**Self-driving floor cleaner for shops, clinics and offices**

**Who needs it**
- Contract cleaners are short of night staff. They want one robot that sweeps and vacuums hard floors, dust mops them, then wet mops and takes the water up again.

**Work**
- Sweep at least 450 mm wide; mop at least 270 mm wide and 400 m²/h.
- Carry 6 L of clean water and at least 1 L of dry litter.
- Take in litter up to 20 mm across and 10 mm high. Larger pieces must not choke it.
- Run for 2 h.

**Size and site**
- At most 600 mm wide, 650 mm long and 700 mm high, over everything that sticks out.
- At most 70 kg with water.
- Indoors, 5 to 40 °C, neutral detergent.
- Climb 1:12 ramps, and hold on them without power. Cross 8 mm door sills.
- At most 70 dB(A) at 1 m.

**Must fit**
- Our docks for 25.6 V batteries: 29 V, 21 A, two contacts 76 mm apart and 74 mm above the floor. Full again within 2.5 h.

**People**
- Cleaners fill, empty, and change brushes and mops without tools.
- One person can push a flat robot away.
- The opened lid takes a 100 N push at its free edge.
- IEC 63327: it stops on contact, has an emergency stop and does not drive down stairs.

**Volume, cost and maker**
- 3,000 a year.
- Works cost at most €2,800, with tools spread over four years.
- Our plant moulds plastics and folds sheet metal. It has no metal welders, and stocks steel sheet of 1.21, 1.9 and 3.04 mm only.

---

## What the floor and the ramp ask

I size the drive for the full 70 kg. On a 1:12 ramp the robot pulls back with 70 × 9.81 × 0.083 = 57 N. On 140 mm wheels that is 57 × 0.07 / 2 = 2.0 N m each. An 8 mm sill is harder: a 75 mm castor must be pushed with 0.78 of its load. With a third of the weight on it, that is 180 N.

The mop width and 400 m²/h need about 0.4 m/s; I plan for 0.45 m/s.

## Two heads, with the wheels ahead of the water

One head with exchangeable rollers would be cheaper, but someone would have to change it between sweeping and mopping. I use two heads, each with its own lift: dry in front of the drive axle, wet behind it.

| Wheels | Result |
|---|---|
| Four wheels | Need springing to keep all four on the floor |
| Two driven, castor behind | Castor swings in a 135 mm circle behind the squeegee: about 710 mm long, over the limit |
| Two driven, castor in front | Three points always stand; no wheel follows the mop |

The third wins. The track is 400 mm and the castor pivot lies 252 mm ahead of the axle. The 10 kg battery lies low between them. Tanks and dustbin stand on a deck at 312 mm and lift out under the lid.

## Litter that must not choke the hose

Side brushes sweep 520 mm wide toward a 60 × 320 mm roller at 1,500 rpm. A rubber flap in front has six gates, 22 mm wide and 11 mm high, and hangs 2 mm above the floor. The opening's diagonal is √(22² + 13²) = 25.6 mm. The narrowest bore on the way to the bin is 27.8 mm, at the hood. Larger litter is pushed ahead, unless the rubber yields to it, which is to be tested. A 20 mm piece between two gates is pushed ahead too, so the flap needs guides that steer it in, their shape to be found by test.

The dry head hangs on one hinge and floats on its own weight. The dust mop rides behind it on two pins per slot, so it cannot pitch.

## A mop that stays level

The squeegee must keep its angle while the wet head follows the floor, so this head hangs on four parallel 90 mm links, which also let it rise 24 mm. A 30 N spring presses it down. The squeegee trails on its own sprung arm.

Slots in the lift lugs let both lowered heads float 6 mm up and down. Self-locking screw actuators hold them up without current.

## One blower for two air paths

Two blowers would need no valve, but the second costs too much. A plain Y would leak through the idle branch. One 300 W, 15 kPa blower therefore draws on a plenum, where a servo swings a shutter over the unused port. The shutter does not seal: a 0.6 mm gap round a 33 mm hole leaves π × 33 × 0.6 = 62 mm², against 804 mm² of dry hose and 380 mm² of wet hose. Whether the squeegee still lifts its water despite that leak is to be tested; if not, the disc needs a seal.

Dry air passes an H13 cartridge in the bin. Wet air passes the waste tank and its float valve. Both leave through a foam-lined muffler.

## What each axis needs and gets

| Axis | Needs | Gets |
|---|---|---|
| Wheel | 2.0 N m on the ramp; 180 N × 0.07 / 2 = 6.3 with the castor at a sill; 229 N × 0.0325 m = 7.4 with the wheel itself on it | 6 rated, 13 peak; brake 4 |
| Mop roller | (49 N head + 30 N spring) × 0.6 × 0.03 = 1.4 N m, estimated; the wringer's drag, to be measured, may add 0.2 | 1.6 N m at 300 rpm |
| Mop lift | 49 + 30 + 20 N of further spring = 99 N, estimated | 200 N |
| Sweeping roller | to be tested | 0.18 × 32/16 = 0.36 N m |
| Side brush | to be tested | 0.35 N m |

The mop belt pulls 1.6 / 0.0159 = 101 N; its gearhead bears 200 N. A 4 N m stall would pull 252 N, so I limit its driver to 2.5 N m, or 157 N. That leaves (200 − 157) / 2 = 21 N of tension for the slack run; whether the belt then keeps its teeth engaged has to be worked out. Each wheel arm is preloaded by 12.8 N/mm × 14 mm = 179 N. At the planned 56 kg, with a third on each wheel, the arm sees 183 N less the wheel's own 29 N. It should therefore stay on its pad, and the springs take only knocks. At the full 70 kg it would lift by about 2 mm.

## A frame without welds

Welded tube is out, and a moulded chassis would need a very large tool. I fold and screw steel sheet: a 3.04 mm base plate, with 1.9 mm uprights and deck. The front upright is a portal 278 mm wide, through which the 270 mm battery slides out.

| Pieces | Material | Process, and what it asks |
|---|---|---|
| Bumper, skirts, shells, rim, lid | PC-ABS | Moulded; the sides are split near the corners so each draws straight out |
| Fascia, pods, turret neck | Dark PC | Moulded; clear to infrared |
| Frame, arms, towers, brackets | S355 | Laser cut and bent; powder or zinc coated |
| Carriers, end plates, dust mop and squeegee metal | 304 stainless | Laser cut and bent; stands in wet dirt |
| Hoods, ducts, bin, tray | ABS | Moulded with draft |
| Clean and waste tank | PP | Moulded; clean tank's top welded on |
| Bearing housings | PA6-GF30 | Moulded, seat bored |
| Flaps and blades; seals | Natural rubber; foam | Cut on steel-rule dies |
| Roller shafts | 304 stainless | Turned from hexagon bar |

At 3,000 a year, moulds pay for the plastics. Laser cutting spares press tools for 35 steel shapes. Bearing housings, end plates and lift lugs are shared between the heads.

## Power, stopping and pushing

The battery holds 25.6 V × 42 Ah = 1,075 Wh, or 538 W for 2 h. Blower, one roller, brushes, computer, display and sensors take about 410 W, which leaves 128 W for the wheels.

One contact of the stop button opens the motor contactor; the other disables the wheel driver. A 0.7 Ah standby battery can hold the brakes open at 0.6 A for an hour, so a flat robot rolls.

The bumper moves 7 mm and trips its switches halfway, at about 20 N. At 0.45 m/s that is too short to stop in, so lidar and cameras must slow the robot first. Anyone they miss is still pushed: the bumper needs travel enough to stop in. At 70 kg the brakes hold back with 2 × 4 / 0.07 = 114 N and need 70 × 0.45² / (2 × 114) = 62 mm on the level, but 124 mm down a ramp, where 57 N pull the other way. Down ramps, which are marked on its map, the robot therefore keeps to 0.3 m/s and needs 70 × 0.3² / (2 × 57) = 55 mm. 650 − 574 = 76 mm of length is free, and the delay before the brakes grip is to be measured. Sides and rear feel nothing when the robot reverses or turns; they need contact switches too. Six drop sensors and a laser aimed 25° down watch for stairs.

Wheels, motors, actuators, blower, pump, sensors and battery are bought.

## A lid that people push

A 100 N push at the rail gives 100 × 0.485 = 48.5 N m. Two gas springs stop the lid on a 38 mm lever: 48.5 / (2 × 0.038) = 640 N each. Ears on the hinge bracket carry that thrust into the rim and the side uprights. Whether the springs' ends bear 640 N must be asked of their maker.

But the robot tips first. The lid's edge stands 0.99 m high, so the push tips with 99 N m; a dry robot, with a third of its weight on the castor wheel, which trails to 222 mm ahead of the axle, resists with 50 × 9.81 × 0.148 = 73 N m. Skids ahead of the castor must catch it; their reach and sill clearance have to be worked out.

## Cables, hoses, assembly and service

Most cables rise through the deck's open corners. Those to the turret follow the hinge axis, where they only twist. Suction hoses to the heads are corrugated and bend with them.

Assembly starts with the base plate and wheels, then the heads, built on the bench. Deck, uprights, battery, shells, tanks and lid follow, and the bumper and side brushes come near the end.

Side brushes, held by magnets, pull off. The right skirt pulls off too; one thumb screw per head then frees a roller sideways. The dust mop slides out to the right.

## Check against the brief

| Target | Verdict |
|---|---|
| Width, length, height | Met as drawn: 520, 574 and 635 mm of 600, 650 and 700, over tufts, pods, contacts and turret; the longer bumper must fit the 76 mm left |
| 70 kg | 50 kg dry plus 6 planned; to be weighed |
| Sweeping and mopping width | Met: 520 and 304 mm, against 450 and 270 |
| 400 m²/h | 0.304 × 0.45 × 3,600 = 492 before overlap and turns; to be tested |
| 6 L water | Carrying it met: about 6.2 L to the brim; taking it up missed: the waste tank reads full at 3.3 L |
| 1 L litter | Met: about 1.15 L below the inlet's mouth |
| Litter size | Missed: the gates open 22 × 13 mm, but a 20 mm piece must meet one within 1 mm; long thin pieces, and larger ones that may bend the rubber, to be tested |
| 2 h run | To be tested |
| Dock, 2.5 h | Contacts fit; 42 / 21 = 2 h plus the final taper, to be tested |
| Ramp | Met by torque and brake: each wheel needs 2.0 N m and has 6 and 4; grip to be tested |
| 8 mm sill | 11 mm under the lifted flap; climbing to be tested |
| Temperature, detergent, noise, IEC 63327 | To be tested; stopping on contact missed at 0.45 m/s, at 0.3 m/s down ramps, and at sides and rear |
| No tools | Met: magnets, thumb screws, push-in filler cap, lift-out tanks and bin |
| Pushing when flat | Brakes release for an hour; pushing effort to be tested |
| Lid, 100 N | Missed: the robot tips; the lid itself to be tested, with the rim fitted |
| €2,800 | Not costed; parts, work and tools over 4 × 3,000 robots have to be added up. One blower, no press tools and shared parts serve it |

Trade-offs I keep, all but the first:
- The waste tank reads full at 3.3 L, against 6 L of clean water. I count on the rest staying on the floor and in the roller; otherwise the level sensor ends the run early. But the brief wants it taken up: the waste tank must hold all 6 L, and where 2.7 L more fit has to be worked out.
- The straight squeegee covers the mop's track only on radii above about 450 mm. Pump and roller therefore rest from 0.3 m before a tighter turn.
- With the rim off, nobody may lean on the open lid. Its goosenecks pass through the rim, so service must take the lid off first.

The model that follows doesn't yet have the flap guides, longer bumper travel, side and rear contact switches, skids and larger waste tank. All five hold up its release.

design.py (build123d, millimetres) builds the pieces and their assembly, and ends with product, the parts list, where each made piece names the folder of its shop programs. Its other words: bodies: what moves as one, the first standing still; joins: how the copies of a body hold; joints: a tree, each at 0 in the pose drawn; stops: copies that meet at the end of a range; loops: pins that close a linkage; couples: gears, screws, belts and cables; rolls: how it runs on the floor; springs: their two ends; cables: drawn only; order: each copy with the way it comes from, and how far; show: about six seconds of the product at work; along: threaded on before the wire is fixed; slings: cloth or cord fast to two bodies; bends: pressed aside as the other moves; yearly: how many are made in a year; spec: the ratings, loads, sizes and flows of such a product; drives: what moves each axis; tools: tool points with their payload. Part 1 of 6:

FILE: design.py
import math
from functools import cache

from build123d import *


# The robot faces -y, and +x is its left. Shells and frame are drawn about its origin, on the floor under its middle.

# Outline: every horizontal section has its corners round the same four posts
CORNER_X, CORNER_Y = 146, 176
WALL, SEAM = 3, 0.8
LEAN = 2  # of the walls, degrees
WAIST_Z, WAIST_R = 126, 93

# Bumper and skirts: (z, corner radius)
SKIRT_OUTSIDE = [(28, 94), (42, 104), (64, 104), (66, 103.5), (82, 103.5), (84, 104), (108, 104), (125, 96)]
SKIRT_INSIDE = [(27, 90.5), (29.5, 91.4), (43, 101), (107.3, 101), (123, 93.7), (126, 93.6)]
BUMPER_END_Y, BUMPER_GAP, BUMPER_TRAVEL = -192, 8, 7
NOSE_W = 42  # flat in the middle of the lower chamfer
LUG_W, LUG_T, LUG_SLOT, SIDE_LUG_X, SIDE_LUG_Y, REAR_LUG_X, REAR_LUG_Y = 20, 2.6, 5.3, 219, (-120, -40, 171), 84, 252
LUG_RIB_AT, LUG_RIB_T, LUG_RIB_H = 8, 1.2, (6, 34)  # two ribs under each lug
MAGNET_Y, MAGNET_Z, MAGNET_D, MAGNET_T, MAGNET_TAB = (-70, 197), 89.5, 12, 3, (18, 21)  # the side skirts pull off by hand, for rollers and squeegee
CONTACT_X, CONTACT_Z, CONTACT_W, CONTACT_H, CONTACT_STUDS = 38, 74, 44, 14, 26  # charging contacts at the rear
TERMINAL_T, TERMINAL_REACH, TERMINAL_BARREL, LOCK_WASHER_T, NUT_M4_H = 1, 9, 8, 0.9, 3.2  # each ring terminal lies between two nuts

# Belt, side panels and front shell
BELT_TOP, BEVEL = 157, 5.8
PANEL_FOOT_Z, PANEL_SCREW_Z = 104, 112  # behind the skirts
SLANT, SLANT_FOOT_Y, SLANT_FOOT_R, SLANT_HEAD_R = 22, -120, 34, 12  # the side panel's front edge
SHELL_INSET, SHELL_FLARE, SHELL_FOOT_Z = 7, 0.6, 151
WEDGE_W, WEDGE_RISE, WEDGE_TIP_Z = 40, 2.5, 190
FASCIA_W, FASCIA_WALL, FASCIA_RISE = 356, 2.5, 5
LEDGE_Z, VISOR_W, VISOR_TOP = 428, 326, 494
WINDOW_W, WINDOW_H, WINDOW_R, WINDOW_Z, WINDOW_T = 294, 162, 14, 305, 4
SLOT_W, SLOT_H, SLOT_Z = 92, 14, 435  # its flared edge notches the ledge
LENS_D, LENS_Z = 11, 473
RECESS_ANGLE, RECESS_Z, RECESS_W, RECESS_H, RECESS_DEPTH, RECESS_RUN_OUT, RANGER_D = 40, 468, 30, 22, 9, 30, 16
LIGHT_Y, LIGHT_Z, LIGHT_L, LIGHT_W, LIGHT_LEAN, LIGHT_RISE = 1, 355, 264, 13, 20.5, 2.5
LIGHT_BOARD, LIGHT_SCREWS, LIGHT_BOARD_Z = (18, 290), 276, -11
POD_Y, POD_Z, POD_LEAN = 160, 402, 22
POD_BASE, POD_TOP, POD_RISE, POD_WALL, POD_SUNK = (50, 112), (28, 76), 30, 2.4, 9
POD_WINDOW, POD_WINDOW_DEPTH = (19, 66, 5), 0.8
POD_SENSOR_Z, POD_SCREWS = 14, 44
HATCH_W, HATCH_H, HATCH_Z, HATCH_T, HATCH_SCREWS = 190, 100, 192, 2.5, 168  # service hatch
SWITCH_X, SWITCH_Z = -60, 263  # main switch, with the push-mode switch opposite it
FRONT_WELLS, WELL_FLOOR = [(167, 180), (167, 405), (95, 470)], 2.5  # (x, z) of the screws behind the fascia
PANEL_BOSSES, REAR_BOSSES = [(85, 488), (168, 492), (70, 378)], [(130, 378), (130, 490)]  # (y, z) and (x, z)

# Rim and lid; the rim's crease lies in a plane that rises to the rear
RIM_Z, RIM_TILT, RIM_R = 523, 2.5, 79.2
RIM_FRONT_DROP, RIM_REAR_DROP = 15, 7
CHAMFER_H, CHAMFER_R = 19, 66
STEP_FRONT_Y, STEP_REAR_Y = -10, 27
RIM_SCREW_X, RIM_SCREW_Y = 197, (-150, 10, 160)  # under the lid
CROWN_Z, CROWN_SECTIONS, CROWN_EDGE = 573, 12, 0.16  # the smaller the last, the fuller the shoulder
RAIL_D, RAIL_Y, RAIL_Z, RAIL_R, RAIL_ARC, RAIL_DIP, RAIL_STRAIGHT = 7.938, 244, 571, 112, 63, 27, 244  # 5/16 inch rod
RAIL_POSTS = (-105, 0, 105)
HINGE_X, HINGE_Y, HINGE_Z, LID_OPEN = 120, -235, 503, 80
HINGE_EAR_X, HINGE_EAR_Y, HINGE_EAR_W, HINGE_EAR_L = 107, -218, 14, 20  # two ears tie the hinge bracket to the rim, which takes the open lid's thrust to the side uprights
YOKE_Z, YOKE_Y, YOKE_BAR, YOKE_ARM, YOKE_DEPTH = 545, (-196, 80), 30, 20, (19, 14)  # its two arms reach under the lid to past its middle
YOKE_SCREW_X, YOKE_SCREW_Y = 112, (-140, -35, 70)  # a push of 100 N on the open lid's rail gives 93 N a screw
GOOSE_IN, GOOSE_OUT, GOOSE_NECK_Y, GOOSE_FOOT_Z, GOOSE_SLOT, GOOSE_SLOT_W = 33, 53, -212, 521, (-233, -160), 36
STAY_ARM, STAY_ANGLE = 40, -70  # a gas spring on each gooseneck: near dead centre when the lid is shut, and the stops when it is open
STAY_FOOT_Z, STAY_LUG_H, STAY_LUG_L, STAY_EAR_W = 344, 15, 60, 22  # their feet lie close to the front upright, which takes their pull in its plane

# Turret and stop button
TURRET_Y, STOP_Y = 172, 81
TURRET_D, TURRET_WALL, TURRET_PLATE_Z = 102, 2.4, 583
WELL_D, WELL_Z = 78, 554
NECK_FOOT_D, NECK_HEAD_D, NECK_TOP = 57, 48, 610
CAP_D, CAP_FOOT_D, CAP_BRIM_Z, CAP_TOP = 98, 62, 624, 635
CAP_NOSE, CAP_NOSE_Y, CAP_NOSE_DRAFT = (27, 20), -34, 8  # a flat-faced block under the front of the brim
TURRET_SCREWS, TURRET_SCREW_SUNK = 78, 3  # their heads lie in pockets of the plate, each side of the neck
LIDAR_SCREWS = 30

# Frame: sheet of 11, 14 and 18 gauge, bent at a radius of one thickness
THICK, SHEET, THIN = 3.04, 1.9, 1.21
BASE_Z, BASE_FRONT_Y, BASE_TAB_H = 100, -254, 20
SIDE_TAB_Y, REAR_TAB_X = (-140, 157), 120  # tabs that take the panels' lower screws
UPRIGHT_X, UPRIGHT_Y, FLANGE = 210, 232, 24  # outer faces of the uprights
SIDE_FEET_Y, END_FEET_X = (-158, -62, 154), 135
FRONT_TOP_Z, REAR_TOP_Z, FRONT_X, FRONT_FEET_X = 487, 505, 178, 164
BAY_W, BAY_TOP, BAY_BAR, BAY_BAR_SCREWS = 278, 303, (316, 28), 298  # the battery slides out through the front upright, behind the display and a cross bar
DECK_Z, DECK_SCREW_Z, DECK_SCREW_X, DECK_SCREW_Y = 312, 297, 125, (-150, 10, 150)

# Drive wheels and castor
WHEEL_D, WHEEL_W, AXLE_Y = 140, 44, 62
ARM_X, ARM_W, ARM_TOP, PIVOT_Y, PIVOT_Z = 154, 40, 148, -42, 125
PIVOT_D, PIVOT_W, PIVOT_SCREWS = 8, 48.8, 22
SPRING_L, SPRING_D, SPRING_WIRE, SPRING_COILS, SPRING_FREE = 52, 32, 3.5, 5, 66
TOWER_IN, TOWER_FOOT, TOWER_W = 29, 29, 70
CASTOR_Y, CASTOR_D, CASTOR_TRAIL, CASTOR_HOLES = -190, 75, 30, (61.5, 51.5)

# Bumper guides and switches
GUIDE_X, GUIDE_Z, GUIDE_Y, GUIDE_L, GUIDE_W = 93, 76, -251, 43, 40
GUIDE_HOLE, GUIDE_PLAY = 8.3, (1, 4)  # slots in the front and rear leg, so that a blow on one corner can skew the bumper
BUMPER_SPRING_D, BUMPER_SPRING_WIRE, BUMPER_SPRING_COILS, BUMPER_SPRING_PRELOAD = 18, 1.2, 4, 6
BUMP_SWITCH_Y, BUMP_SWITCH_HOLES = -243, 9.5
SWITCH_PAD_X, SWITCH_PAD_D, SWITCH_PAD_T, SWITCH_PAD_AT = 138, 9, 12, (3.5, 11.5, 5)  # foam trips the switch at half travel and takes up the rest
DROP_SENSORS, DROP_SCREWS = [(56, -241, 0), (216, -92, 90), (216, 200, 90)], 24  # x, y, turn; the last pair guards reversing

# Side brushes
BRUSH_X, BRUSH_Y, BRUSH_D, TUFTS, TUFT_D = 172, -205, 176, 12, 2.6
HUB_Z, HUB_D, TUFT_RING, BRUSH_SHELF_Z, BRUSH_LEG = 26, 78, 68, 43, 24
BRUSH_MOTOR_OFF, BRUSH_MOTOR_RING, BRUSH_SHAFT_L, HUB_NOSE = 7, 31, 21, 4  # 37 mm gear motor; a magnet holds the hub on its shaft, and it pulls off by hand

# Both roller heads, about the roller's axis; of two values the first is the sweeper's and the second the mop's
ROLLER_D, ROLLER_L, HEX_AF, HEX_DEEP, MOP_CORE_D = 60, 320, 12.7, 16, 44
HOOD_L, HOOD_W, HOOD_TOP, HOOD_TAPER, HOOD_WALL, HOOD_SCREWS = 330, 74, 37, 2, 2.5, (-135, -45, 45, 135)
HOOD_FOOT, HOOD_R = (-14, -24), (24, 28)
CHEEK_X, CHEEK_W, CHEEK_FOOT, HOUSING_SCREWS, DRIVE_JOURNAL, IDLE_JOURNAL, FLAT_L = 167, 82, -23, 36, 32, 8.5, 9
DOOR_R, END_PLATE_HOLES, PILOT_D = 31, (30, 23), 5.5  # the rollers slide out through the right cheeks, behind a plate that a cap screw's head locates and a thumb screw holds
BELT_X, BELT_PITCH, BELT_TEETH, BELT_LAND, BELT_BACK = 188, (3, 5), (71, 48), (0.38, 0.57), (0.8, 1)  # HTD 3M and 5M; the mop's pulls 100 N at rated torque
MOTOR_TEETH, ROLLER_TEETH, MOTOR_SHAFT_D = (16, 20), (32, 20), (5, 8)
GUARD_H, GUARD_WALL, GUARD_ROLLER, GUARD_MOTOR, GUARD_SCREW_AT = 35, 2.2, (27.5, 21), 23, (40, 26)  # belt guards: half sizes round each pulley
GUARD_ROOM, GUARD_AHEAD = 3, 28  # where the mop's guard passes the base plate: room beside it, and ahead of the roller's axis
BEARING_D, BEARING_W = 22, 7  # 608
MOTOR_HOLES, MOTOR_SLOT = 31, 2  # NEMA 17 face, in slots that set the belt's tension
LUG_H, EYE_T, HEAD_FLOAT = 32, 6, 6  # a lowered head follows the floor so far up and down

# Dry head: sweeper and dust mop
SWEEP_Y, SWEEP_MOTOR_ANGLE, SWEEP_PIVOT_Y, SWEEP_PIVOT_Z = -55, 172, -160, 54
SWEEP_LIFT, SWEEP_LIFT_AT = 19, (36, -18)
FLAP_L, FLAP_TOP, FLAP_SCREW_Z, FLAP_SCREWS = 326, 14, 7.5, (-135, -45, 45, 135)  # from the hood's edge
FLAP_T, FLAP_DROP = (3, 2), (14, 16)  # front flap and rear lip
FLAP_GATE, FLAP_GATES_X = (22, 11), (30, 70, 110)  # with the gap under the flap, 26 from corner to corner
DRY_THROAT, BIN_THROAT, BIN_PIPE_D, BIN_PIPE_H = 27.8, 28.6, 36, 130  # the way to the bin is narrowest at the roller, and widens from there
PAD_L, PAD_W, PAD_Y, PAD_T = 300, 40, 7, 6  # the dust mop slides out to the right on its holder, between the sweeper and the tyre
PAD_ARM_X, PAD_ARM_SCREWS, PAD_PLAY, PAD_PIN_Z, PAD_LUG_W = 78, (26, -26), 1.1, (31, 57), 15  # two pins in each slot keep it from pitching; each lug has play to both sides
PAD_PLATE, HOLDER_W, HOLDER_T, HOLDER_PLAY, HOLDER_GRIP = (320, 20), 30, 2.4, 0.3, (12, 18)
HOOKS_X, HOOK_L, HOOK_LIP, CATCH_X, CATCH_D, CATCH_H, CATCH_TONGUE = (-95, 25, 145), 16, 1.8, -120, 6, 1.2, (26, 8)

# Wet head: mop roller and squeegee
MOP_Y, MOP_LIFT = 172, 24
LINK_L, LINK_W, LINK_PITCH, FORK_X, FORK_Y, FORK_W, FORK_DROP, FORK_SCREW_X = 90, 16, 22, 100, 103, 30, 20, 76
MOP_SPRING_X, MOP_SPRING_L, MOP_SPRING_D, MOP_SPRING_WIRE, MOP_SPRING_COILS, MOP_SPRING_FREE, MOP_TOWER_W = -52, 73, 26, 1.8, 9, 110, 40  # 30 N
WRINGER_Y, WRINGER_Z, WRINGER_T = 20, 20.5, 2  # a rib in the hood wrings the roller out ahead of the squeegee
DRIP_Y, DRIP_L, DRIP_D, DRIP_TOP, DRIP_HOLES, DRIP_PITCH, DRIP_CLIP_X = 145, 290, 5, 92, 8, 34, 102
DRIP_WALL, DRIP_BEND, DRIP_HOLE = 0.5, 12.5, 0.7
SQUEEGEE_Y, SQUEEGEE_L, SQUEEGEE_W, SQUEEGEE_Z, SQUEEGEE_SKID_Z, FRONT_BLADE_L = 234, 392, 20, (10, 34), 3, 426
BLADE_T, BLADE_H, BLADE_SCREW_Z, BLADE_SCREWS, SLEEVE_L, SQUEEGEE_THUMB_X = 2, 26, 18, (-180, -108, -36, 36, 108, 180), 15, 168
TRAIL_X, TRAIL_PIVOT, TRAIL_RISE, HOLD_UP_X, HOLD_UP_L = 39, (158, 84), 4.5, 110, 40  # the squeegee trails on its own arm; lifted, it hangs on two screws
TRAIL_SPRING_D, TRAIL_SPRING_WIRE, TRAIL_SPRING_COILS, TRAIL_SPRING_FREE = 14, 1, 7, 45  # 10 N each

# Air and water
DRY_BORE, WET_BORE, WET_PIPE, TUB_WALL, TUB_DRAFT, TUB_FLANGE, LID_SKIRT, MAT_T = 32, 22, 26, 2.4, 1.2, 4, 7, 4
TANK_X, TANK_Y, TANK_SIZE = 93, 102, (170, 228, 180, 28)  # width, length, height, corner
WASTE_WALL, WASTE_RIBS_Y, WASTE_RIB_H = 3.5, (-8, 19, 46), 16  # the waste tank and its lid bear the blower's full suction
WASTE_SCREWS, WASTE_CORNER = (167, 225), 5  # the whole top comes off, so that float valve and inlet elbow pull off their pipes for rinsing
BIN_X, BIN_Y, BIN_SIZE = -48, -77, (160, 98, 184, 20)
LID_EARS, EAR_W, HANDLE_L, HANDLE_H, HANDLE_D = 188, 14, 96, 35, 10  # the handles end close under the lid, so that no tub jumps its well
TRAY_ROWS, KEY_DEPTH = [(0, 0.6), (30, 0.9), (47, 9.9)], 22  # a well's height and play, with its lead-in; each tub has one slanted corner
FOOT_D, FOOT_H, SPIGOT_L, PLUG_DROP = 14, 15, 13, 8.3  # a tub that is set down stands on its feet, with spigots and plug off the floor
TANK_FEET, BIN_FEET = [(50, 82), (-62, 91), (-62, -91), (62, -91)], [(44, 25), (-62, 31), (-62, -31), (14, -31)]  # from the slanted corner on
COLLAR_H, COLLAR_WALL, CUFF_L, CUFF_WALL, CUFF_GRIP = 12, 2, 19, 4.5, 3  # each hole in the tray has a collar, lined with a cuff that seals on the spigot
DRAIN_AT, DRAIN_BORE, DRAIN_TUBE_D, PEG_AT, PEG_D = (0, 186), 12, 16, (140, 20), 4.5  # drain spigot and peg locate the tray
AIR_X, BIN_OUT_Y, WASTE_OUT_Y, WASTE_IN, BLOWER_Y = -85, -77, 22, (-60, 182), 30
WASTE_PIPE_H, HEADER_Z, HEADER_W, HEADER_REACH, FLOAT_D, FLOAT_SEAT, FLOAT_REST = 158, (161, 179), 46, 42, 40, 26, 126  # float valve and inlet elbow
PLENUM_SIZE, PLENUM_Y, PLENUM_FLANGE, MOUNT_R, MOUNT_H = (100, 190, 24, 16), -9, 13, 39, 15
SHUTTER_X, SHUTTER_D, SHUTTER_T, SHUTTER_GAP, SERVO_SHAFT_L, SERVO_EARS = -122, 40, 3.2, 0.3, 15, (11, 53, 8)  # it shuts off the dry or the wet branch
SHUTTER_RAMP, SHUTTER_RELIEF, SHUTTER_SEAT, POST_D, POST_RAMP = (2, 1.2), 1, 2.5, 4.4, (1.2, 0.8)  # a disc that lies up to 2 low rides onto its posts
SHAFT_SEAL, SHAFT_GLAND, SHAFT_COLLAR = 6, (8.5, 1.7), (13, 1.2)  # a 6 x 1.5 O-ring on the servo's shaft
MUFFLER_X, MUFFLER_Y, MUFFLER_SIZE, EXHAUST_DROP = 46, 52, (70, 56, 62, 10), 20
WATER_Y, VALVE_X, PUMP_X, TUBE_BORE, TUBE_D, FILLER_Y, FILLER_D = 122, 46, 112, 4, 8, 20, 64
STRAINER_D, STRAINER_H, STRAINER_WALL, STRAINER_WINDOW = 18, 14, 1.5, 8  # on the clean tank's plug, ahead of valve, pump and drip holes
FILTER_FOOT, FILTER_H, FILTER_PIPE, GASKET_T, GASKET_GAP, SEAL_T, FOAM_T = 30, 140, 50, 3, 2, 6, 10
PLENUM_BOSS, O_RING_D, O_RING_CORD, O_RING_GROOVE = 7.5, 36, 1.5, (2, 1.15)
HOSE_WALL, HOSE_GRIP, BARB_D, BARB_L, TUBE_LOOP_Z = 3, 20, 5.3, 12, 200

# Electrics
BATTERY_Y, BATTERY_SIZE, BATTERY_PLUG_AT = -152, (270, 140, 170), (-187, 261)
BATTERY_RAIL_X, BATTERY_RAIL_W, BATTERY_SCREW_Y, BATTERY_STUD_Y = 117, 18, -236, -73  # its rails slide under two studs, and are screwed down in front
BOARD_X, BOARD_Z, BOARD_SIZE, BOARD_HOLES, BOARD_T, STANDOFF = 52, 386, (98, 128), (88, 118), 1.6, 12
COVER_Y, COVER_W, COVER_TOP = -186, 212, 460
DISPLAY_SCREWS, LASER_Z, LASER_DIP = (330, 140), 186, 25  # the area laser sees a stair edge 400 ahead of the face
COMPUTER_AT, DRIVER_AT, CONTACTOR_AT, SPEAKER_AT, CHARGE_DIODE_AT, STANDBY_Z = (115, -85), (-100, 222), (-140, 230), (-60, 240), (-50, 162), 215
FUSES_Y, FUSES_Z, FUSE_HOLES = -90, (432, 405, 378), [(-184, -152), (-184, -38)]  # above the deck, in reach with the dustbin out; their leads pass two grommets
PLUG_X, PLUG_PITCH = 41, 12  # two columns of plugs on each board
POWER_PLUGS = (["display", "stop", "switch", "coil", "right brush", "diverter", "sweeper lift", "supply"], ["link", "computer", "mop", "pump", "valve", "mop lift", "sweeper", "left brush"])
CONTROL_PLUGS = (["link", "lidar", "right bus", "blower", "right floor"], ["left bus", "computer", "wheels", "left floor", "battery"])
LIGHT_PLUGS = (100, 80)  # along the light board
WHEEL_HOLE, FLOOR_HOLE, REAR_HOLE = (116, 8), (188, -105), (190, 223)  # cable holes in the base plate
CONTACT_HOLE = (CONTACT_X + CONTACT_STUDS / 2 + TERMINAL_REACH, 243)
LEVEL_Z, LEVEL_D, LEVEL_T, LEVEL_PADS = (381, 439), 28, 12, (6, 5)  # clean water low; waste tank full, 11 before the float lifts. Foam presses each sensor on its tank

# Standard parts. Screws: name, and head by standard and thread (diameter, height, drive)
SCREWS = {
    "Screw M6x6": "ISO7380 M6x6", "Screw M5x8": "ISO7380 M5x8", "Screw M5x6": "ISO7380 M5x6", "Screw M5x40": "ISO4017 M5x40", "Screw M4x6": "ISO7380 M4x6", "Screw M4x8": "ISO7380 M4x8",
    "Screw M4x10": "ISO7380 M4x10", "Screw M3x5": "ISO7045 M3x5", "Screw M3x6": "ISO7045 M3x6", "Screw M3x8": "ISO7045 M3x8", "Screw M3x10": "ISO7045 M3x10",
    "Screw M3x16": "ISO4017 M3x16", "Screw M3x30": "ISO7045 M3x30", "Screw M2x10": "ISO4762 M2x10", "Pilot screw": "ISO4762 M3x5", "Tapping screw 4.2": "TAPPING 4.2x13", "Tapping screw 2.9": "TAPPING 2.9x9.5", "Tapping screw 2.9 short": "TAPPING 2.9x8",
}
SCREW_HEADS = {
    "ISO7380 M6": (10.5, 3.3, 4), "ISO7380 M5": (9.5, 2.75, 3), "ISO7380 M4": (7.6, 2.2, 2.5), "ISO4017 M5": (8, 3.5, 0), "ISO4762 M2": (3.8, 2, 1.5),
    "ISO4017 M3": (5.5, 2, 0), "ISO4762 M3": (PILOT_D, 3, 2.5), "ISO7045 M3": (5.6, 2.4, 3), "TAPPING 4.2": (8, 3.5, 4.4), "TAPPING 2.9": (5.5, 2.4, 3),
}
BUFFER_D, BUFFER_H, PAD_D, PAD_H = 20, 20, 20, 3  # bump stop, and the pad that the spring's preload holds the arm on
INSERTS = {6: (8, 12.7), 4: (5.6, 8.1)}  # heat-set inserts: hole and length by thread
SHOULDER_L = 3  # of the screws that the side skirts and the battery slide under
PULLEYS = {16: (3, 5, 12, 7, 18, 3), 32: (3, 8, 24, 7.5, 35, 4), 20: (5, 8, 24, 7.5, 35, 4)}  # by teeth: pitch, bore, hub, hub length, flange, set screw
PULLEY_FACE, PULLEY_FLANGE, BELT_W = 10.3, 1.2, 9
MOTOR_SQUARE, MOTOR_L, GEARHEAD_L, MOTOR_SHAFT, SHAFT_FLAT = 42, 72, 44, 28, 0.5
BLOWER_D, BLOWER_H, INLET_H, STOP_RISE, STOP_TRAVEL = 104, 42, 10.8, 27, 4
STOP_DEPTH, STOP_TAG, STOP_TAGS = 19.5, (2.8, 0.5, 4), (4.4, 6.6)  # a short-bodied stop switch, whose solder tags stay clear of the tanks when the lid gives under a blow

UP, DOWN, LEFT, RIGHT, BACK, AHEAD = (0, 0, 1), (0, 0, -1), (1, 0, 0), (-1, 0, 0), (0, 1, 0), (0, -1, 0)
HERE = Location()


def tan(angle):
    return math.tan(math.radians(angle))


def polar(r, angle):
    return r * math.cos(math.radians(angle)), r * math.sin(math.radians(angle))


def seat(at, way, x=None):
    """A place at a point, with its z axis along way; a screw's head faces that way."""
    return Plane(at, x_dir=x, z_dir=way).location


def other_side(place):
    """The mirrored place on the robot's right, for a piece that is symmetric about its own x = 0."""
    p = Plane(place)
    flip = lambda v: Vector(-v.X, v.Y, v.Z)
    return seat(flip(p.origin), flip(p.z_dir), -flip(p.x_dir))


def both(*places):
    return [*places, *map(other_side, places)]


def facing(x, y, z):
    """Two places, left and right, whose x axes point outward."""
    return [Pos(x, y, z), Location((-x, y, z), (0, 0, 180))]


def on(bases, places):
    return [base * place for base in bases for place in places]


def grid(x, y, z, way=UP):
    """Places at the corners of a rectangle, or at the ends of a line if one size is 0."""
    return [seat((u, v, z), way) for u in sorted({-x / 2, x / 2}) for v in sorted({-y / 2, y / 2})]


def block(x, y, z):
    """A box between two values on each axis."""
    (x0, x1), (y0, y1), (z0, z1) = sorted(x), sorted(y), sorted(z)
    return Solid.make_box(x1 - x0, y1 - y0, z1 - z0, Plane((x0, y0, z0)))


def under(z):
    return block((-400, 400), (-400, 400), (z - 700, z))


def rod(place, d, z0, z1, draft=0):
    """A round bar along a place's z axis, d across at z0, which narrows by draft toward z1."""
    start = Plane(place * Location((0, 0, z0), (0 if z1 > z0 else 180, 0, 0)))
    length = abs(z1 - z0)
    return Solid.make_cone(d / 2, d / 2 - length * tan(draft), length, start) if draft else Solid.make_cylinder(d / 2, length, start)


def holes(places, d, depth=12):
    """Holes along the screws at those places."""
    return [rod(place, d, 0.5, -depth) for place in places]


def slots(places, d, length, depth):
    """Slots along the x axes of those places, so long between their centres."""
    return holes(on(places, grid(length, 0, 0)), d, depth) + [place * block((-length / 2, length / 2), (-d / 2, d / 2), (0.5, -depth)) for place in places]


def outline(points):
    """A face through (x, y) corners; a third number rounds that corner."""
    face = Face(Wire.make_polygon([p[:2] for p in points]))
    for x, y, r in (p for p in points if len(p) == 3):
        face = face.fillet_2d(r, [face.vertices().sort_by_distance((x, y, 0))[0]])
    return face


def mirrored(half):
    """The corners of a symmetric outline, from those of its half at +x."""
    return [*half, *[(-p[0], *p[1:]) for p in reversed(half)]]


def rectangle(x, y, r):
    return [(x[0], y[0], r), (x[1], y[0], r), (x[1], y[1], r), (x[0], y[1], r)]


def prism(plane, points, z0, z1):
    """An outline on a plane, drawn out from z0 to z1 along its normal."""
    return Solid.extrude(plane.offset(z0) * outline(points), plane.z_dir * (z1 - z0))


def rounded(w, h, r):
    return outline(rectangle((-w / 2, w / 2), (-h / 2, h / 2), r)).outer_wire()


def taper(place, *rows):
    """A straight loft through rounded rectangles (z, width, height, corner radius) on a place."""
    return Solid.make_loft([place * Pos(0, 0, z) * rounded(w, h, r) for z, w, h, r in rows], ruled=True)


def tub(place, w, h, r, z0, z1, draft=0):
    """A rounded box, w x h at z0, which narrows by draft toward z1."""
    less = abs(z1 - z0) * tan(draft)
    return taper(place, (z0, w, h, r), (z1, w - 2 * less, h - 2 * less, r - less))


def turned(points, place=HERE):
    """A solid of revolution about a place's z axis, from (radius, z) corners."""
    return place * Solid.revolve(Plane.XZ * outline(points), 360, Axis.Z)


def hexagon(place, flats, z0, z1):
    return prism(Plane(place), [polar(flats / math.sqrt(3), a) for a in range(0, 360, 60)], z0, z1)


def folded(plane, points, t, z0, z1):
    """Sheet bent at right angles through points on one of its faces; the metal lies to the left of the way."""
    ways = [(Vector(*b) - Vector(*a)).normalized() for a, b in zip(points, points[1:])]
    near, far = [], []
    for point, before, after in zip(points, [None, *ways], [*ways, None]):
        left = sum((Vector(-w.Y, w.X) for w in (before, after) if w is not None), Vector()) * t
        radii = ([], []) if before is None or after is None else ([2 * t], [t]) if before.cross(after).Z > 0 else ([t], [2 * t])
        near.append((*point, *radii[0]))
        far.append((point[0] + left.X, point[1] + left.Y, *radii[1]))
    return prism(plane, near + far[::-1], z0, z1)


def tab(corner, plate, way, width, length, t):
    """A flange with its bend. corner: middle of the outer edge; plate and way: where the sheet and the flange run from there."""
    plane = Plane(corner, x_dir=plate, z_dir=Vector(plate).cross(Vector(way)))
    face = Plane(corner, x_dir=way, z_dir=plate)
    return folded(plane, [(0, length), (0, 0), (2 * t + 1, 0)], t, -width / 2, width / 2) & prism(face, [(-1, -width / 2), (length, -width / 2, 3), (length, width / 2, 3), (-1, width / 2)], -1, 20)


def bosses(places, wall, d=8.6):
    """Screw bosses that run from those places into the solid's surface."""
    return [rod(place, d, 0, -45, -0.6) & wall for place in places]


def pilots(places, room, d=3.4, draft=0.3):
    """Their holes for tapping screws, cored down to the inside of the wall."""
    return [rod(place, d, 0, -45, draft) & room for place in places]


def insert_holes(places, thread):
    """For heat-set inserts that end flush at those places."""
    d, length = INSERTS[thread]
    return [rod(place, d, 0, -length) for place in places]


def hose(path, bore, d):
    with BuildPart() as tube:
        with BuildSketch(Plane(path @ 0, z_dir=path % 0)):
            Circle(d / 2)
            Circle(bore / 2, mode=Mode.SUBTRACT)
        sweep(path=path)
    return tube.part


def route(points, r):
    """A path through points, with its corners rounded."""
    with BuildLine() as line:
        FilletPolyline(*points, radius=r)
    return line.wire()


def plan(r, z, flare=0):
    """The robot's outline at height z, with corners of radius r; flare opens the sides toward the rear."""
    rear = CORNER_X + 2 * CORNER_Y * tan(flare)
    corners = [(CORNER_X, -CORNER_Y, -90, -flare), (rear, CORNER_Y, -flare, 90), (-rear, CORNER_Y, 90, 180 + flare), (-CORNER_X, -CORNER_Y, 180 + flare, 270)]
    arcs = [[Vector(x, y, z) + Vector(*polar(r, a)) for a in (a0, (a0 + a1) / 2, a1)] for x, y, a0, a1 in corners]
    return Wire([edge for k, arc in enumerate(arcs) for edge in (Edge.make_three_point_arc(*arc), Edge.make_line(arc[2], arcs[(k + 1) % 4][0]))])


def hull(rows, inset=0, flare=0):
    """A straight loft through outlines (z, corner radius)."""
    return Solid.make_loft([plan(r - inset, z, flare) for z, r in rows], ruled=True)


def wall_r(z):
    return WAIST_R - max(z - WAIST_Z, 0) * tan(LEAN)


@cache
def skin(inset=0, flare=0):
    """The leaning body, from under the base plate to above the rim."""
    return hull([(z, wall_r(z)) for z in (PANEL_FOOT_Z - 50, WAIST_Z, RIM_Z + 70)], inset, flare)


def rear_sector(gap):
    """All that lies between the seams in the middle of the two rear corners."""
    x, y = CORNER_X - gap * math.sqrt(2), CORNER_Y
    return prism(Plane.XY, [(-x, y), (x, y), (x + 150, y + 150), (-x - 150, y + 150)], 0, 700)


def above_rim(drop):
    return RIM * block((-400, 400), (-400, 400), (-drop, 200))


def slant_y(z):
    """Where the side panel's front edge passes height z, at the crest of its bevel."""
    return SLANT_FOOT_Y + (z - BELT_TOP + BEVEL) * tan(SLANT)


def behind_slant(ahead):
    """All that lies behind a line that runs so far ahead of the foot of the side panel's bevel."""
    shift = (BEVEL + ahead) / math.cos(math.radians(SLANT))
    return prism(Plane.YZ, [(slant_y(100) - shift, 100), (400, 100), (400, 600), (slant_y(600) - shift, 600)], -300, 300)


def front_wall(z, rise=0):
    """A place on the front shell's face, with its z axis outward and its y axis upward."""
    return Location((0, -CORNER_Y - wall_r(z) + SHELL_INSET - rise, z), (90 - LEAN, 0, 0))


def rear_wall(x, z, rise=0):
    """A place on the rear shell's face, with its z axis straight back."""
    return seat((x, CORNER_Y + wall_r(z) + rise, z), BACK, RIGHT)


def swung(y, z, about, angle):
    """Where a point (y, z) comes to when it turns about an axis along x."""
    v = Vector(y - about[0], z - about[1]).rotate(Axis.Z, angle)
    return about[0] + v.X, about[1] + v.Y


def pitch_radii(k):
    """Of a head's pulleys, on the motor and on the roller."""
    return [teeth[k] * BELT_PITCH[k] / (2 * math.pi) for teeth in (MOTOR_TEETH, ROLLER_TEETH)]


def belt_centres(k):
    """The distance between a head's pulleys at which its belt is taut."""
    (small, large), length = pitch_radii(k), BELT_TEETH[k] * BELT_PITCH[k]
    c = length / 3
    for _ in range(20):
        a = math.asin((large - small) / c)
        c = (length - math.pi * (large + small) - 2 * a * (large - small)) / (2 * math.cos(a))
    return c


# Places

BASE_TOP, DECK_UNDER, TRAY_Z = BASE_Z + THICK, DECK_Z - SHEET, DECK_Z + MAT_T + TUB_WALL
SEAT_Z = TRAY_Z + FOOT_H
BASE_X, BASE_REAR_Y = CORNER_X + WAIST_R - WALL, CORNER_Y + WAIST_R - WALL
INNER_X, INNER_Y = UPRIGHT_X - SHEET, UPRIGHT_Y - SHEET
BUMPER_IN_Y, SKIRT_BACK_Y = -CORNER_Y - SKIRT_INSIDE[2][1], CORNER_Y + SKIRT_OUTSIDE[3][1]
RIM = Location((0, 0, RIM_Z), (RIM_TILT, 0, 0))
LIGHTS = both(Pos(CORNER_X + wall_r(LIGHT_Z), LIGHT_Y, LIGHT_Z) * Rot(0, -LEAN, 0) * Rot(-LIGHT_LEAN, 0, 0) * Plane.YZ.location)
PODS = both(Pos(CORNER_X + wall_r(POD_Z), POD_Y, POD_Z) * Rot(POD_LEAN, 0, 0) * Plane.YZ.location)
RECESSES = both(Location((CORNER_X, -CORNER_Y, RECESS_Z), (0, 0, RECESS_ANGLE)) * Location((0, SHELL_INSET + RECESS_DEPTH - wall_r(RECESS_Z), 0), (90, 0, 0)))
TURRET, WELL = Pos(0, TURRET_Y, 0), Pos(0, STOP_Y, 0)
LIDAR, STOP = TURRET * Pos(0, 0, CROWN_Z), WELL * Pos(0, 0, WELL_Z)
STOP_LEADS = [STOP * Pos(side * STOP_TAGS[0], -STOP_TAGS[1] - STOP_TAG[1] / 2, STOP_TAG[2] / 2 - STOP_DEPTH) for side in (-1, 1)]
CONTACTS = both(seat((CONTACT_X, SKIRT_BACK_Y, CONTACT_Z), BACK, RIGHT))
CONTACT_NUTS = on(CONTACTS, grid(CONTACT_STUDS, 0, SKIRT_INSIDE[2][1] - SKIRT_OUTSIDE[3][1], DOWN))
TERMINALS = [seat((side * (CONTACT_X + CONTACT_STUDS / 2), CONTACT_NUTS[0].position.Y - NUT_M4_H, CONTACT_Z), AHEAD, (side, 0, 0)) for side in (1, -1)]
MAIN_SWITCH, PUSH_SWITCH = (rear_wall(x, SWITCH_Z) * Rot(-LEAN, 0, 0) for x in (SWITCH_X, -SWITCH_X))

AXLE_Z = WHEEL_D / 2
ARMS = [Pos(side * ARM_X, PIVOT_Y, PIVOT_Z) for side in (1, -1)]
HUBS = both(seat((ARM_X + ARM_W / 2, AXLE_Y, AXLE_Z), LEFT, BACK))
PIVOT_BRACKETS, TOWERS = facing(ARM_X, PIVOT_Y, BASE_TOP), facing(ARM_X, AXLE_Y, BASE_TOP)
PIVOT_PINS = both(seat((ARM_X + PIVOT_W / 2, PIVOT_Y, PIVOT_Z), LEFT, BACK))
TOWER_H = ARM_TOP + SPRING_L - BASE_TOP
CABLE_HOLES = (WHEEL_HOLE, FLOOR_HOLE, CONTACT_HOLE, REAR_HOLE)
DROOP_PAD = (ARM_X - ARM_W / 2 + 5, AXLE_Y + 16)
CASTOR = Location((0, CASTOR_Y, BASE_Z), (0, 0, -90))
GUIDES = [Pos(side * GUIDE_X, GUIDE_Y + GUIDE_L / 2, BASE_Z) for side in (1, -1)]
GUIDE_BOSS_Y = GUIDE_Y - BUMPER_TRAVEL
GUIDE_BOSSES = both(seat((GUIDE_X, GUIDE_BOSS_Y, GUIDE_Z), BACK, LEFT))
BUMP_SWITCHES = [seat((side * SWITCH_PAD_X - SWITCH_PAD_AT[0], BUMP_SWITCH_Y, BASE_Z), DOWN, LEFT) for side in (1, -1)]
SWITCH_PADS = on(BUMP_SWITCHES, [seat(SWITCH_PAD_AT, AHEAD) * Pos(0, 0, -SWITCH_PAD_T)])
DROPS = both(*[Location((x, y, BASE_Z), (180, 0, turn)) for x, y, turn in DROP_SENSORS])
BRUSHES = facing(BRUSH_X, BRUSH_Y, 0)
BRUSH_FACE_Z = BRUSH_SHELF_Z + THICK
BRUSH_MOTOR = seat((0, 0, BRUSH_FACE_Z), DOWN, BACK) * Rot(0, 0, 180)

ROLLER_Z, CENTRES, CHEEK_OUT = ROLLER_D / 2, (belt_centres(0), belt_centres(1)), CHEEK_X + THICK
WEB_UNDER, WEB_TOP = ROLLER_Z + HOOD_TOP, ROLLER_Z + HOOD_TOP + THICK
SWEEP, MOP = HEADS = Pos(0, SWEEP_Y, ROLLER_Z), Pos(0, MOP_Y, ROLLER_Z)
HOUSINGS = [seat((CHEEK_OUT, 0, 0), LEFT, BACK), seat((-CHEEK_OUT - THICK, 0, 0), RIGHT, BACK)]
END_PLATES = [SWEEP * seat((-CHEEK_OUT, 0, 0), RIGHT, AHEAD), MOP * seat((-CHEEK_OUT - THICK, 0, 0), LEFT, BACK)]  # the thumb screws lie away from the wheel
END_SCREWS, PILOTS = ([head * seat((-x, turn * way * END_PLATE_HOLES[0], END_PLATE_HOLES[1]), RIGHT) for head, way in zip(HEADS, (-1, 1))] for x, turn in ((CHEEK_OUT + THICK, 1), (CHEEK_OUT, -1)))
MOTOR_ANGLES = (SWEEP_MOTOR_ANGLE, 90)
GUARDS = on(HEADS, HOUSINGS[:1])
GUARD_SCREWS = [Pos(*polar(r, angle), GUARD_WALL) for r, angle in zip(GUARD_SCREW_AT, MOTOR_ANGLES)]
MOTORS = [head * seat((CHEEK_X, *polar(c, angle)), LEFT, BACK) for head, c, angle in zip(HEADS, CENTRES, MOTOR_ANGLES)]
BELTS = [head * seat((BELT_X, *polar(c, angle)), LEFT, (0, *polar(-1, angle))) for head, c, angle in zip(HEADS, CENTRES, MOTOR_ANGLES)]
TO_HUB = {teeth: sizes[3] + PULLEY_FLANGE + PULLEY_FACE / 2 for teeth, sizes in PULLEYS.items()}
MOTOR_PULLEYS = [belt * Pos(0, 0, -TO_HUB[teeth]) for belt, teeth in zip(BELTS, MOTOR_TEETH)]
ROLLER_PULLEYS = [belt * Location((c, 0, TO_HUB[teeth]), (180, 0, 0)) for belt, c, teeth in zip(BELTS, CENTRES, ROLLER_TEETH)]
SET_SCREWS = {teeth: seat((0, 0, sizes[3] / 2), LEFT) for teeth, sizes in PULLEYS.items()}
MOTOR_SHAFTS = on(BELTS, [Pos(0, 0, CHEEK_X - BELT_X)])
ROLLERS = [belt * Pos(c, 0, -BELT_X) for belt, c in zip(BELTS, CENTRES)]
STUBS = [seat((0, 0, way * (ROLLER_L / 2 - HEX_DEEP)), (0, 0, way), LEFT) for way in (1, -1)]
HANGERS = facing(CHEEK_OUT + 1, SWEEP_PIVOT_Y, BASE_Z)
FLAPS = [SWEEP * Rot(0, 0, turn) * Location((0, -HOOD_W / 2, HOOD_FOOT[0]), (90 - math.degrees(math.atan(HOOD_TAPER / (HOOD_TOP - HOOD_FOOT[0]))), 0, 0)) for turn in (0, 180)]
FORK_TOP = WEB_TOP + THICK
LINK_DIP = math.degrees(math.asin((BASE_Z - FORK_TOP) / LINK_L))
FORKS = [Pos(0, FORK_Y - polar(LINK_L, LINK_DIP)[0], BASE_Z), Pos(0, FORK_Y, FORK_TOP)]
FORK_HOLES = both(*[seat((FORK_X - THICK, 0, -FORK_DROP - k * LINK_PITCH), RIGHT, BACK) for k in (0, 1)])
LINKS = [Location(((FORKS[0] * hole * Pos(0, 0, -THICK - 1 - THICK / 2)).position), (-LINK_DIP, 0, 0)) * Plane.YZ.location * Pos(0, 0, -THICK / 2) for hole in FORK_HOLES]
EYE_X = EYE_T / 2 + 0.15
LIFTS_AT = ((0, FORK_Y), SWEEP_LIFT_AT)
LIFT_LUGS = [Pos(x + EYE_X, y, FORK_TOP) for x, y in LIFTS_AT]
LIFT_LOW, LIFT_HIGH = ([Vector(x, y, z) for x, y in LIFTS_AT] for z in (FORK_TOP + LUG_H, DECK_UNDER - LUG_H))
PAD_PLATE_Z = PAD_T + HOLDER_T
PAD_LUGS = facing(PAD_ARM_X + 1 + PAD_PLAY, PAD_Y, PAD_PLATE_Z + THICK)
MOP_SPRING, MOP_TOWER = Pos(MOP_SPRING_X, FORK_Y, FORK_TOP), Location((MOP_SPRING_X, FORK_Y, BASE_TOP), (0, 0, 90))
STAY_X = HINGE_X + 1 + THICK + EYE_X
STAY_HEAD, STAY_OPEN = (Vector(STAY_X, HINGE_Y, HINGE_Z) + Vector(0, *polar(STAY_ARM, STAY_ANGLE + turn)) for turn in (0, LID_OPEN))
STAY_FOOT = Vector(STAY_X, STAY_LUG_H - INNER_Y, STAY_FOOT_Z)
STAYS = on([HERE, Pos(-2 * STAY_X, 0)], [seat(STAY_HEAD, LEFT, STAY_FOOT - STAY_HEAD)])
STAY_LUGS = [seat((side * (STAY_X + EYE_X), -INNER_Y, STAY_FOOT_Z), BACK, (side, 0, 0)) for side in (1, -1)]
STAY_SHUT = (STAY_HEAD - STAY_FOOT).length
STAY_STROKE = (STAY_OPEN - STAY_FOOT).length - STAY_SHUT
LUGS = [Location((x + EYE_X, y, DECK_UNDER), (180, 0, 0)) for x, y in LIFTS_AT]
SQUEEGEE, BAR_TOP, HOLD_UP_Z = Pos(0, SQUEEGEE_Y, 0), SQUEEGEE_Z[1] + THICK, SQUEEGEE_Z[1] + HOLD_UP_L
HOLD_UP_GAP = swung(SQUEEGEE_Y + 4, WEB_UNDER - 6, TRAIL_PIVOT, TRAIL_RISE)[1] - (WEB_UNDER - 6)
TRAIL_SPRINGS = both(seat((HOLD_UP_X, SQUEEGEE_Y, BAR_TOP), UP))
SLEEVES = [seat((x, SQUEEGEE_Y - SLEEVE_L / 2, BLADE_SCREW_Z), BACK) for x in BLADE_SCREWS]
BLADES = [seat((0, SQUEEGEE_Y + way * SQUEEGEE_W / 2, 0), (0, way, 0), (-way, 0, 0)) for way in (-1, 1)]
DRIP_Z = WEB_UNDER - DRIP_D / 2 - 0.8
DRIP_CLIPS = [Pos(side * DRIP_CLIP_X, DRIP_Y, WEB_UNDER) for side in (1, -1)]
DRIP_INLET = (DRIP_L / 2, DRIP_Y)

CLEAN, WASTE, BIN = Pos(TANK_X, TANK_Y, SEAT_Z), Pos(-TANK_X, TANK_Y, SEAT_Z), Pos(BIN_X, BIN_Y, SEAT_Z)
TUB_KEYS = {"clean": (CLEAN, TANK_SIZE, (1, 1)), "waste": (WASTE, TANK_SIZE, (-1, 1)), "bin": (BIN, BIN_SIZE, (1, -1))}  # place, size, slanted corner
WASTE_MOUTH, BIN_MOUTH = WASTE * Pos(0, 0, TANK_SIZE[2]), BIN * Pos(0, 0, BIN_SIZE[2])
WASTE_EARS, BIN_EARS = on([WASTE_MOUTH], grid(*WASTE_SCREWS, GASKET_GAP)), on([BIN_MOUTH], grid(LID_EARS, 0, GASKET_GAP))
HANDLES = [WASTE_MOUTH * Pos(0, 0, GASKET_GAP + WASTE_WALL), BIN_MOUTH * Pos(0, 0, GASKET_GAP + TUB_WALL), CLEAN * Pos(0, 0, TANK_SIZE[2] + TUB_WALL)]

DRY_IN, DRY_OUT, WASTE_OUT, CLEAN_OUT = (0, SWEEP_Y), (AIR_X, BIN_OUT_Y), (AIR_X, WASTE_OUT_Y), (VALVE_X, WATER_Y)
PORTS = [Location((*at, DECK_UNDER), (180, 0, 0)) for at in (DRY_IN, WASTE_IN)] + [Location((0, SQUEEGEE_Y, BAR_TOP + THICK), (0, 0, 90))]
FLOAT_VALVE, ELBOW = Location((*WASTE_OUT, SEAT_Z), (0, 0, 90)), Location((*WASTE_IN, SEAT_Z), (0, 0, 180))
FLOAT = FLOAT_VALVE * Pos(HEADER_REACH, 0, FLOAT_REST)
FLOAT_TRAVEL = HEADER_Z[0] - math.sqrt(FLOAT_D**2 - FLOAT_SEAT**2) / 2 - FLOAT_REST
PLENUM = Pos(AIR_X, PLENUM_Y, DECK_UNDER - GASKET_GAP)
PLENUM_FLOOR = DECK_UNDER - GASKET_GAP - PLENUM_SIZE[2]
BLOWER = Pos(AIR_X, BLOWER_Y, PLENUM_FLOOR - MOUNT_H)
SERVO = Location((SHUTTER_X, (BIN_OUT_Y + WASTE_OUT_Y) / 2, PLENUM_FLOOR), (0, 0, -90))
SHUTTER_REACH = math.dist(tuple(SERVO.position)[:2], DRY_OUT)
SHUTTER_SWING = 2 * math.degrees(math.acos((AIR_X - SHUTTER_X) / SHUTTER_REACH))
SHUTTER = Location(SERVO.position, (0, 0, -SHUTTER_SWING / 2))  # over the dry port
MOUNTS = [Pos(*polar(MOUNT_R, a)) for a in (90, 210, 330)]
MUFFLER = Pos(MUFFLER_X, MUFFLER_Y, BASE_TOP)
VALVE, PUMP = Pos(VALVE_X, WATER_Y, BASE_TOP), Pos(PUMP_X, WATER_Y, BASE_TOP)
EXHAUST_ANGLE = math.degrees(math.atan2(MUFFLER_Y - BLOWER_Y, MUFFLER_X - AIR_X))
EXHAUST = BLOWER * Rot(0, 0, EXHAUST_ANGLE) * seat((BLOWER_D / 2 + 5, 0, -EXHAUST_DROP), LEFT)
PUMP_OUT, VALVE_IN, SIDE_BARB_Z = (-20, 0, 24), 50, 12
COUPLING, FILLER = Pos(*CLEAN_OUT, SEAT_Z - PLUG_DROP), Pos(TANK_X + 10, FILLER_Y + 25, SEAT_Z + TANK_SIZE[2])
HOSE_ENDS = {  # where each cuff ends, facing along its hose
    "dry": [SWEEP * Pos(0, 0, HOOD_TOP + 26 - HOSE_GRIP), PORTS[0] * Pos(0, 0, 28 - HOSE_GRIP)],
    "wet": [PORTS[2] * Pos(0, 0, 28 - HOSE_GRIP), PORTS[1] * Pos(0, 0, 28 - HOSE_GRIP)],
    "exhaust": [EXHAUST, MUFFLER * Pos(0, 0, MUFFLER_SIZE[2] + 25 - HOSE_GRIP)],
}

ON_FRONT, BEHIND_FRONT = seat((0, -UPRIGHT_Y, 0), AHEAD, LEFT), seat((0, -INNER_Y, 0), BACK, RIGHT)
ON_LEFT, ON_RIGHT = seat((INNER_X, 0, 0), RIGHT, AHEAD), seat((-INNER_X, 0, 0), LEFT, BACK)
DISPLAY, DEPTH_CAMERA, CAMERA, CROSS_BAR = (ON_FRONT * Pos(0, z) for z in (WINDOW_Z, SLOT_Z, LENS_Z, LASER_Z))
LASER = CROSS_BAR * Pos(0, 0, SHEET)
BATTERY, BATTERY_PLUG = Pos(0, 0, BASE_TOP), seat((-BATTERY_SIZE[0] / 2, *BATTERY_PLUG_AT), RIGHT, BACK)
STANDBY = seat((END_FEET_X, UPRIGHT_Y, STANDBY_Z), BACK, UP)
POWER_BOARD, CONTROL_BOARD = BOARDS = [BEHIND_FRONT * Pos(x, BOARD_Z, STANDOFF - SHEET) for x in (BOARD_X, -BOARD_X)]
COMPUTER, DRIVER = Pos(*COMPUTER_AT, DECK_Z), ON_LEFT * Pos(-DRIVER_AT[0], DRIVER_AT[1])
CONTACTOR, CHARGE_DIODE, SPEAKER = (ON_RIGHT * Pos(*at) for at in (CONTACTOR_AT, CHARGE_DIODE_AT, SPEAKER_AT))
FUSE, BRANCH_FUSES, CHARGE_FUSE = (ON_RIGHT * Pos(FUSES_Y, z) for z in FUSES_Z)
LEVEL_SEATS = [seat((side * TANK_X, INNER_Y, z), AHEAD, LEFT) for side, z in zip((1, -1), LEVEL_Z)]
LEVELS = [Location((side * TANK_X, TANK_Y + TANK_SIZE[1] / 2 - (SEAT_Z + TANK_SIZE[2] - z) * tan(TUB_DRAFT), z), (-90 - TUB_DRAFT, 0, 0)) for side, z in zip((1, -1), LEVEL_Z)]

# Screws of many of the pieces, about the piece's own origin
PIVOT_BRACKET_SCREWS = grid(0, PIVOT_SCREWS, THICK)
TOWER_SCREWS = {w: on([Pos(-TOWER_IN - 10, 0)], grid(0, w - 20, THICK)) for w in (TOWER_W, MOP_TOWER_W)}
GUIDE_SCREWS = on([Pos(0, 5)], grid(GUIDE_W - 18, 0, -THICK, DOWN))
BRUSH_BRACKET_SCREWS = on([Pos(-BRUSH_LEG - 15, 0)], grid(0, 24, BASE_Z - THICK, DOWN))
BRUSH_MOTOR_SCREWS = [seat((BRUSH_MOTOR_OFF + polar(BRUSH_MOTOR_RING / 2, a)[0], polar(BRUSH_MOTOR_RING / 2, a)[1], BRUSH_SHELF_Z), DOWN) for a in (0, 120, 240)]
HUB_MAGNET = seat((0, 0, BRUSH_FACE_Z - BRUSH_SHAFT_L), DOWN)
HANGER_SCREWS = on([Pos(21, 0)], grid(0, 22, -THICK, DOWN))
ROOF_SCREWS = [seat((x, 0, HOOD_TOP - HOOD_WALL), DOWN) for x in HOOD_SCREWS]
BEARING_SCREWS = grid(HOUSING_SCREWS, 0, 3)
MOTOR_SCREWS = grid(MOTOR_HOLES, MOTOR_HOLES, THICK)
LUG_SCREWS = on([Pos(20, 0)], grid(0, 16, THICK))
PAD_LUG_SCREWS, STAY_LUG_SCREWS = on([Pos(19.5, 0)], grid(11, 0, THICK)), [Pos(16, k * (STAY_LUG_L / 2 - 7), THICK) for k in (-1, 0, 1)]
PORT_SCREWS = grid(0, 52, 3)
SERVO_SCREWS = on([Pos(SERVO_EARS[0], 0)], grid(SERVO_EARS[1], 0, -SERVO_EARS[2] - 2, DOWN))
PLENUM_SCREWS = [seat((side * (PLENUM_SIZE[0] + PLENUM_FLANGE - 1) / 2, y, -TUB_WALL), DOWN) for side in (1, -1) for y in (-75, 0, 75)]
MUFFLER_SCREWS = grid(MUFFLER_SIZE[0] + 14, 0, TUB_WALL)
BOARD_SCREWS = grid(*BOARD_HOLES, BOARD_T)
EAR_SCREWS = {"computer": grid(134, 0, 2), "driver": grid(130, 0, 3), "contactor": grid(0, 62, 3), "fuse": grid(62, 0, 3), "valve": grid(0, 34, 2), "pump": grid(0, 38, 2), "speaker": grid(42, 42, 1.5),
              "standby": grid(114, 0, 2), "display": grid(*DISPLAY_SCREWS, 1.5)}
REAR_THREADS = {"depth camera": grid(45, 0, -SHEET, DOWN), "camera": grid(20, 0, -SHEET, DOWN), "laser": grid(36, 0, -SHEET, DOWN)}

# Every set of fasteners: the piece, and where its copies sit. Machine screws are locked by a dry nylon patch; tapping and thumb screws
# go in plain. No liquid thread locker is used anywhere, as it cracks PC, ABS and PC-ABS.
# Threads tapped in sheet are half to one diameter long; the screws' seating torque leaves them under half their strength
FIXINGS = {
    "castor": ("Screw M6x6", on([CASTOR], grid(*CASTOR_HOLES, -2.5, DOWN))),
    "pivot brackets": ("Screw M5x8", on(PIVOT_BRACKETS, PIVOT_BRACKET_SCREWS)),
    "towers": ("Screw M5x8", on(TOWERS, TOWER_SCREWS[TOWER_W])),
    "mop tower": ("Screw M5x8", on([MOP_TOWER], TOWER_SCREWS[MOP_TOWER_W])),
    "pad arm": ("Screw M5x8", both(seat((*PAD_ARM_SCREWS, FORK_TOP), UP))),
    "guides": ("Screw M5x8", on(GUIDES, GUIDE_SCREWS)),
    "hangers": ("Screw M5x8", on(HANGERS, HANGER_SCREWS)),
    "upper fork": ("Screw M5x8", on(FORKS[:1], grid(2 * FORK_SCREW_X, 0, -THICK, DOWN))),
    "lower fork": ("Screw M5x8", on(FORKS[1:], grid(2 * FORK_SCREW_X, 0, 0))),
    "battery": ("Screw M5x8", both(seat((BATTERY_RAIL_X, BATTERY_SCREW_Y, BASE_TOP + 3), UP))),
    "battery studs": ("Battery stud", both(seat((BATTERY_RAIL_X, BATTERY_STUD_Y, BASE_TOP + LUG_T), UP))),
    "side feet": ("Screw M5x6", both(*[seat((INNER_X + 13, y, BASE_TOP + SHEET), UP) for y in SIDE_FEET_Y])),
    "front feet": ("Screw M5x6", both(seat((FRONT_FEET_X, -INNER_Y - 14, BASE_TOP + SHEET), UP))),
    "stay lugs": ("Screw M4x6", on(STAY_LUGS, STAY_LUG_SCREWS)),
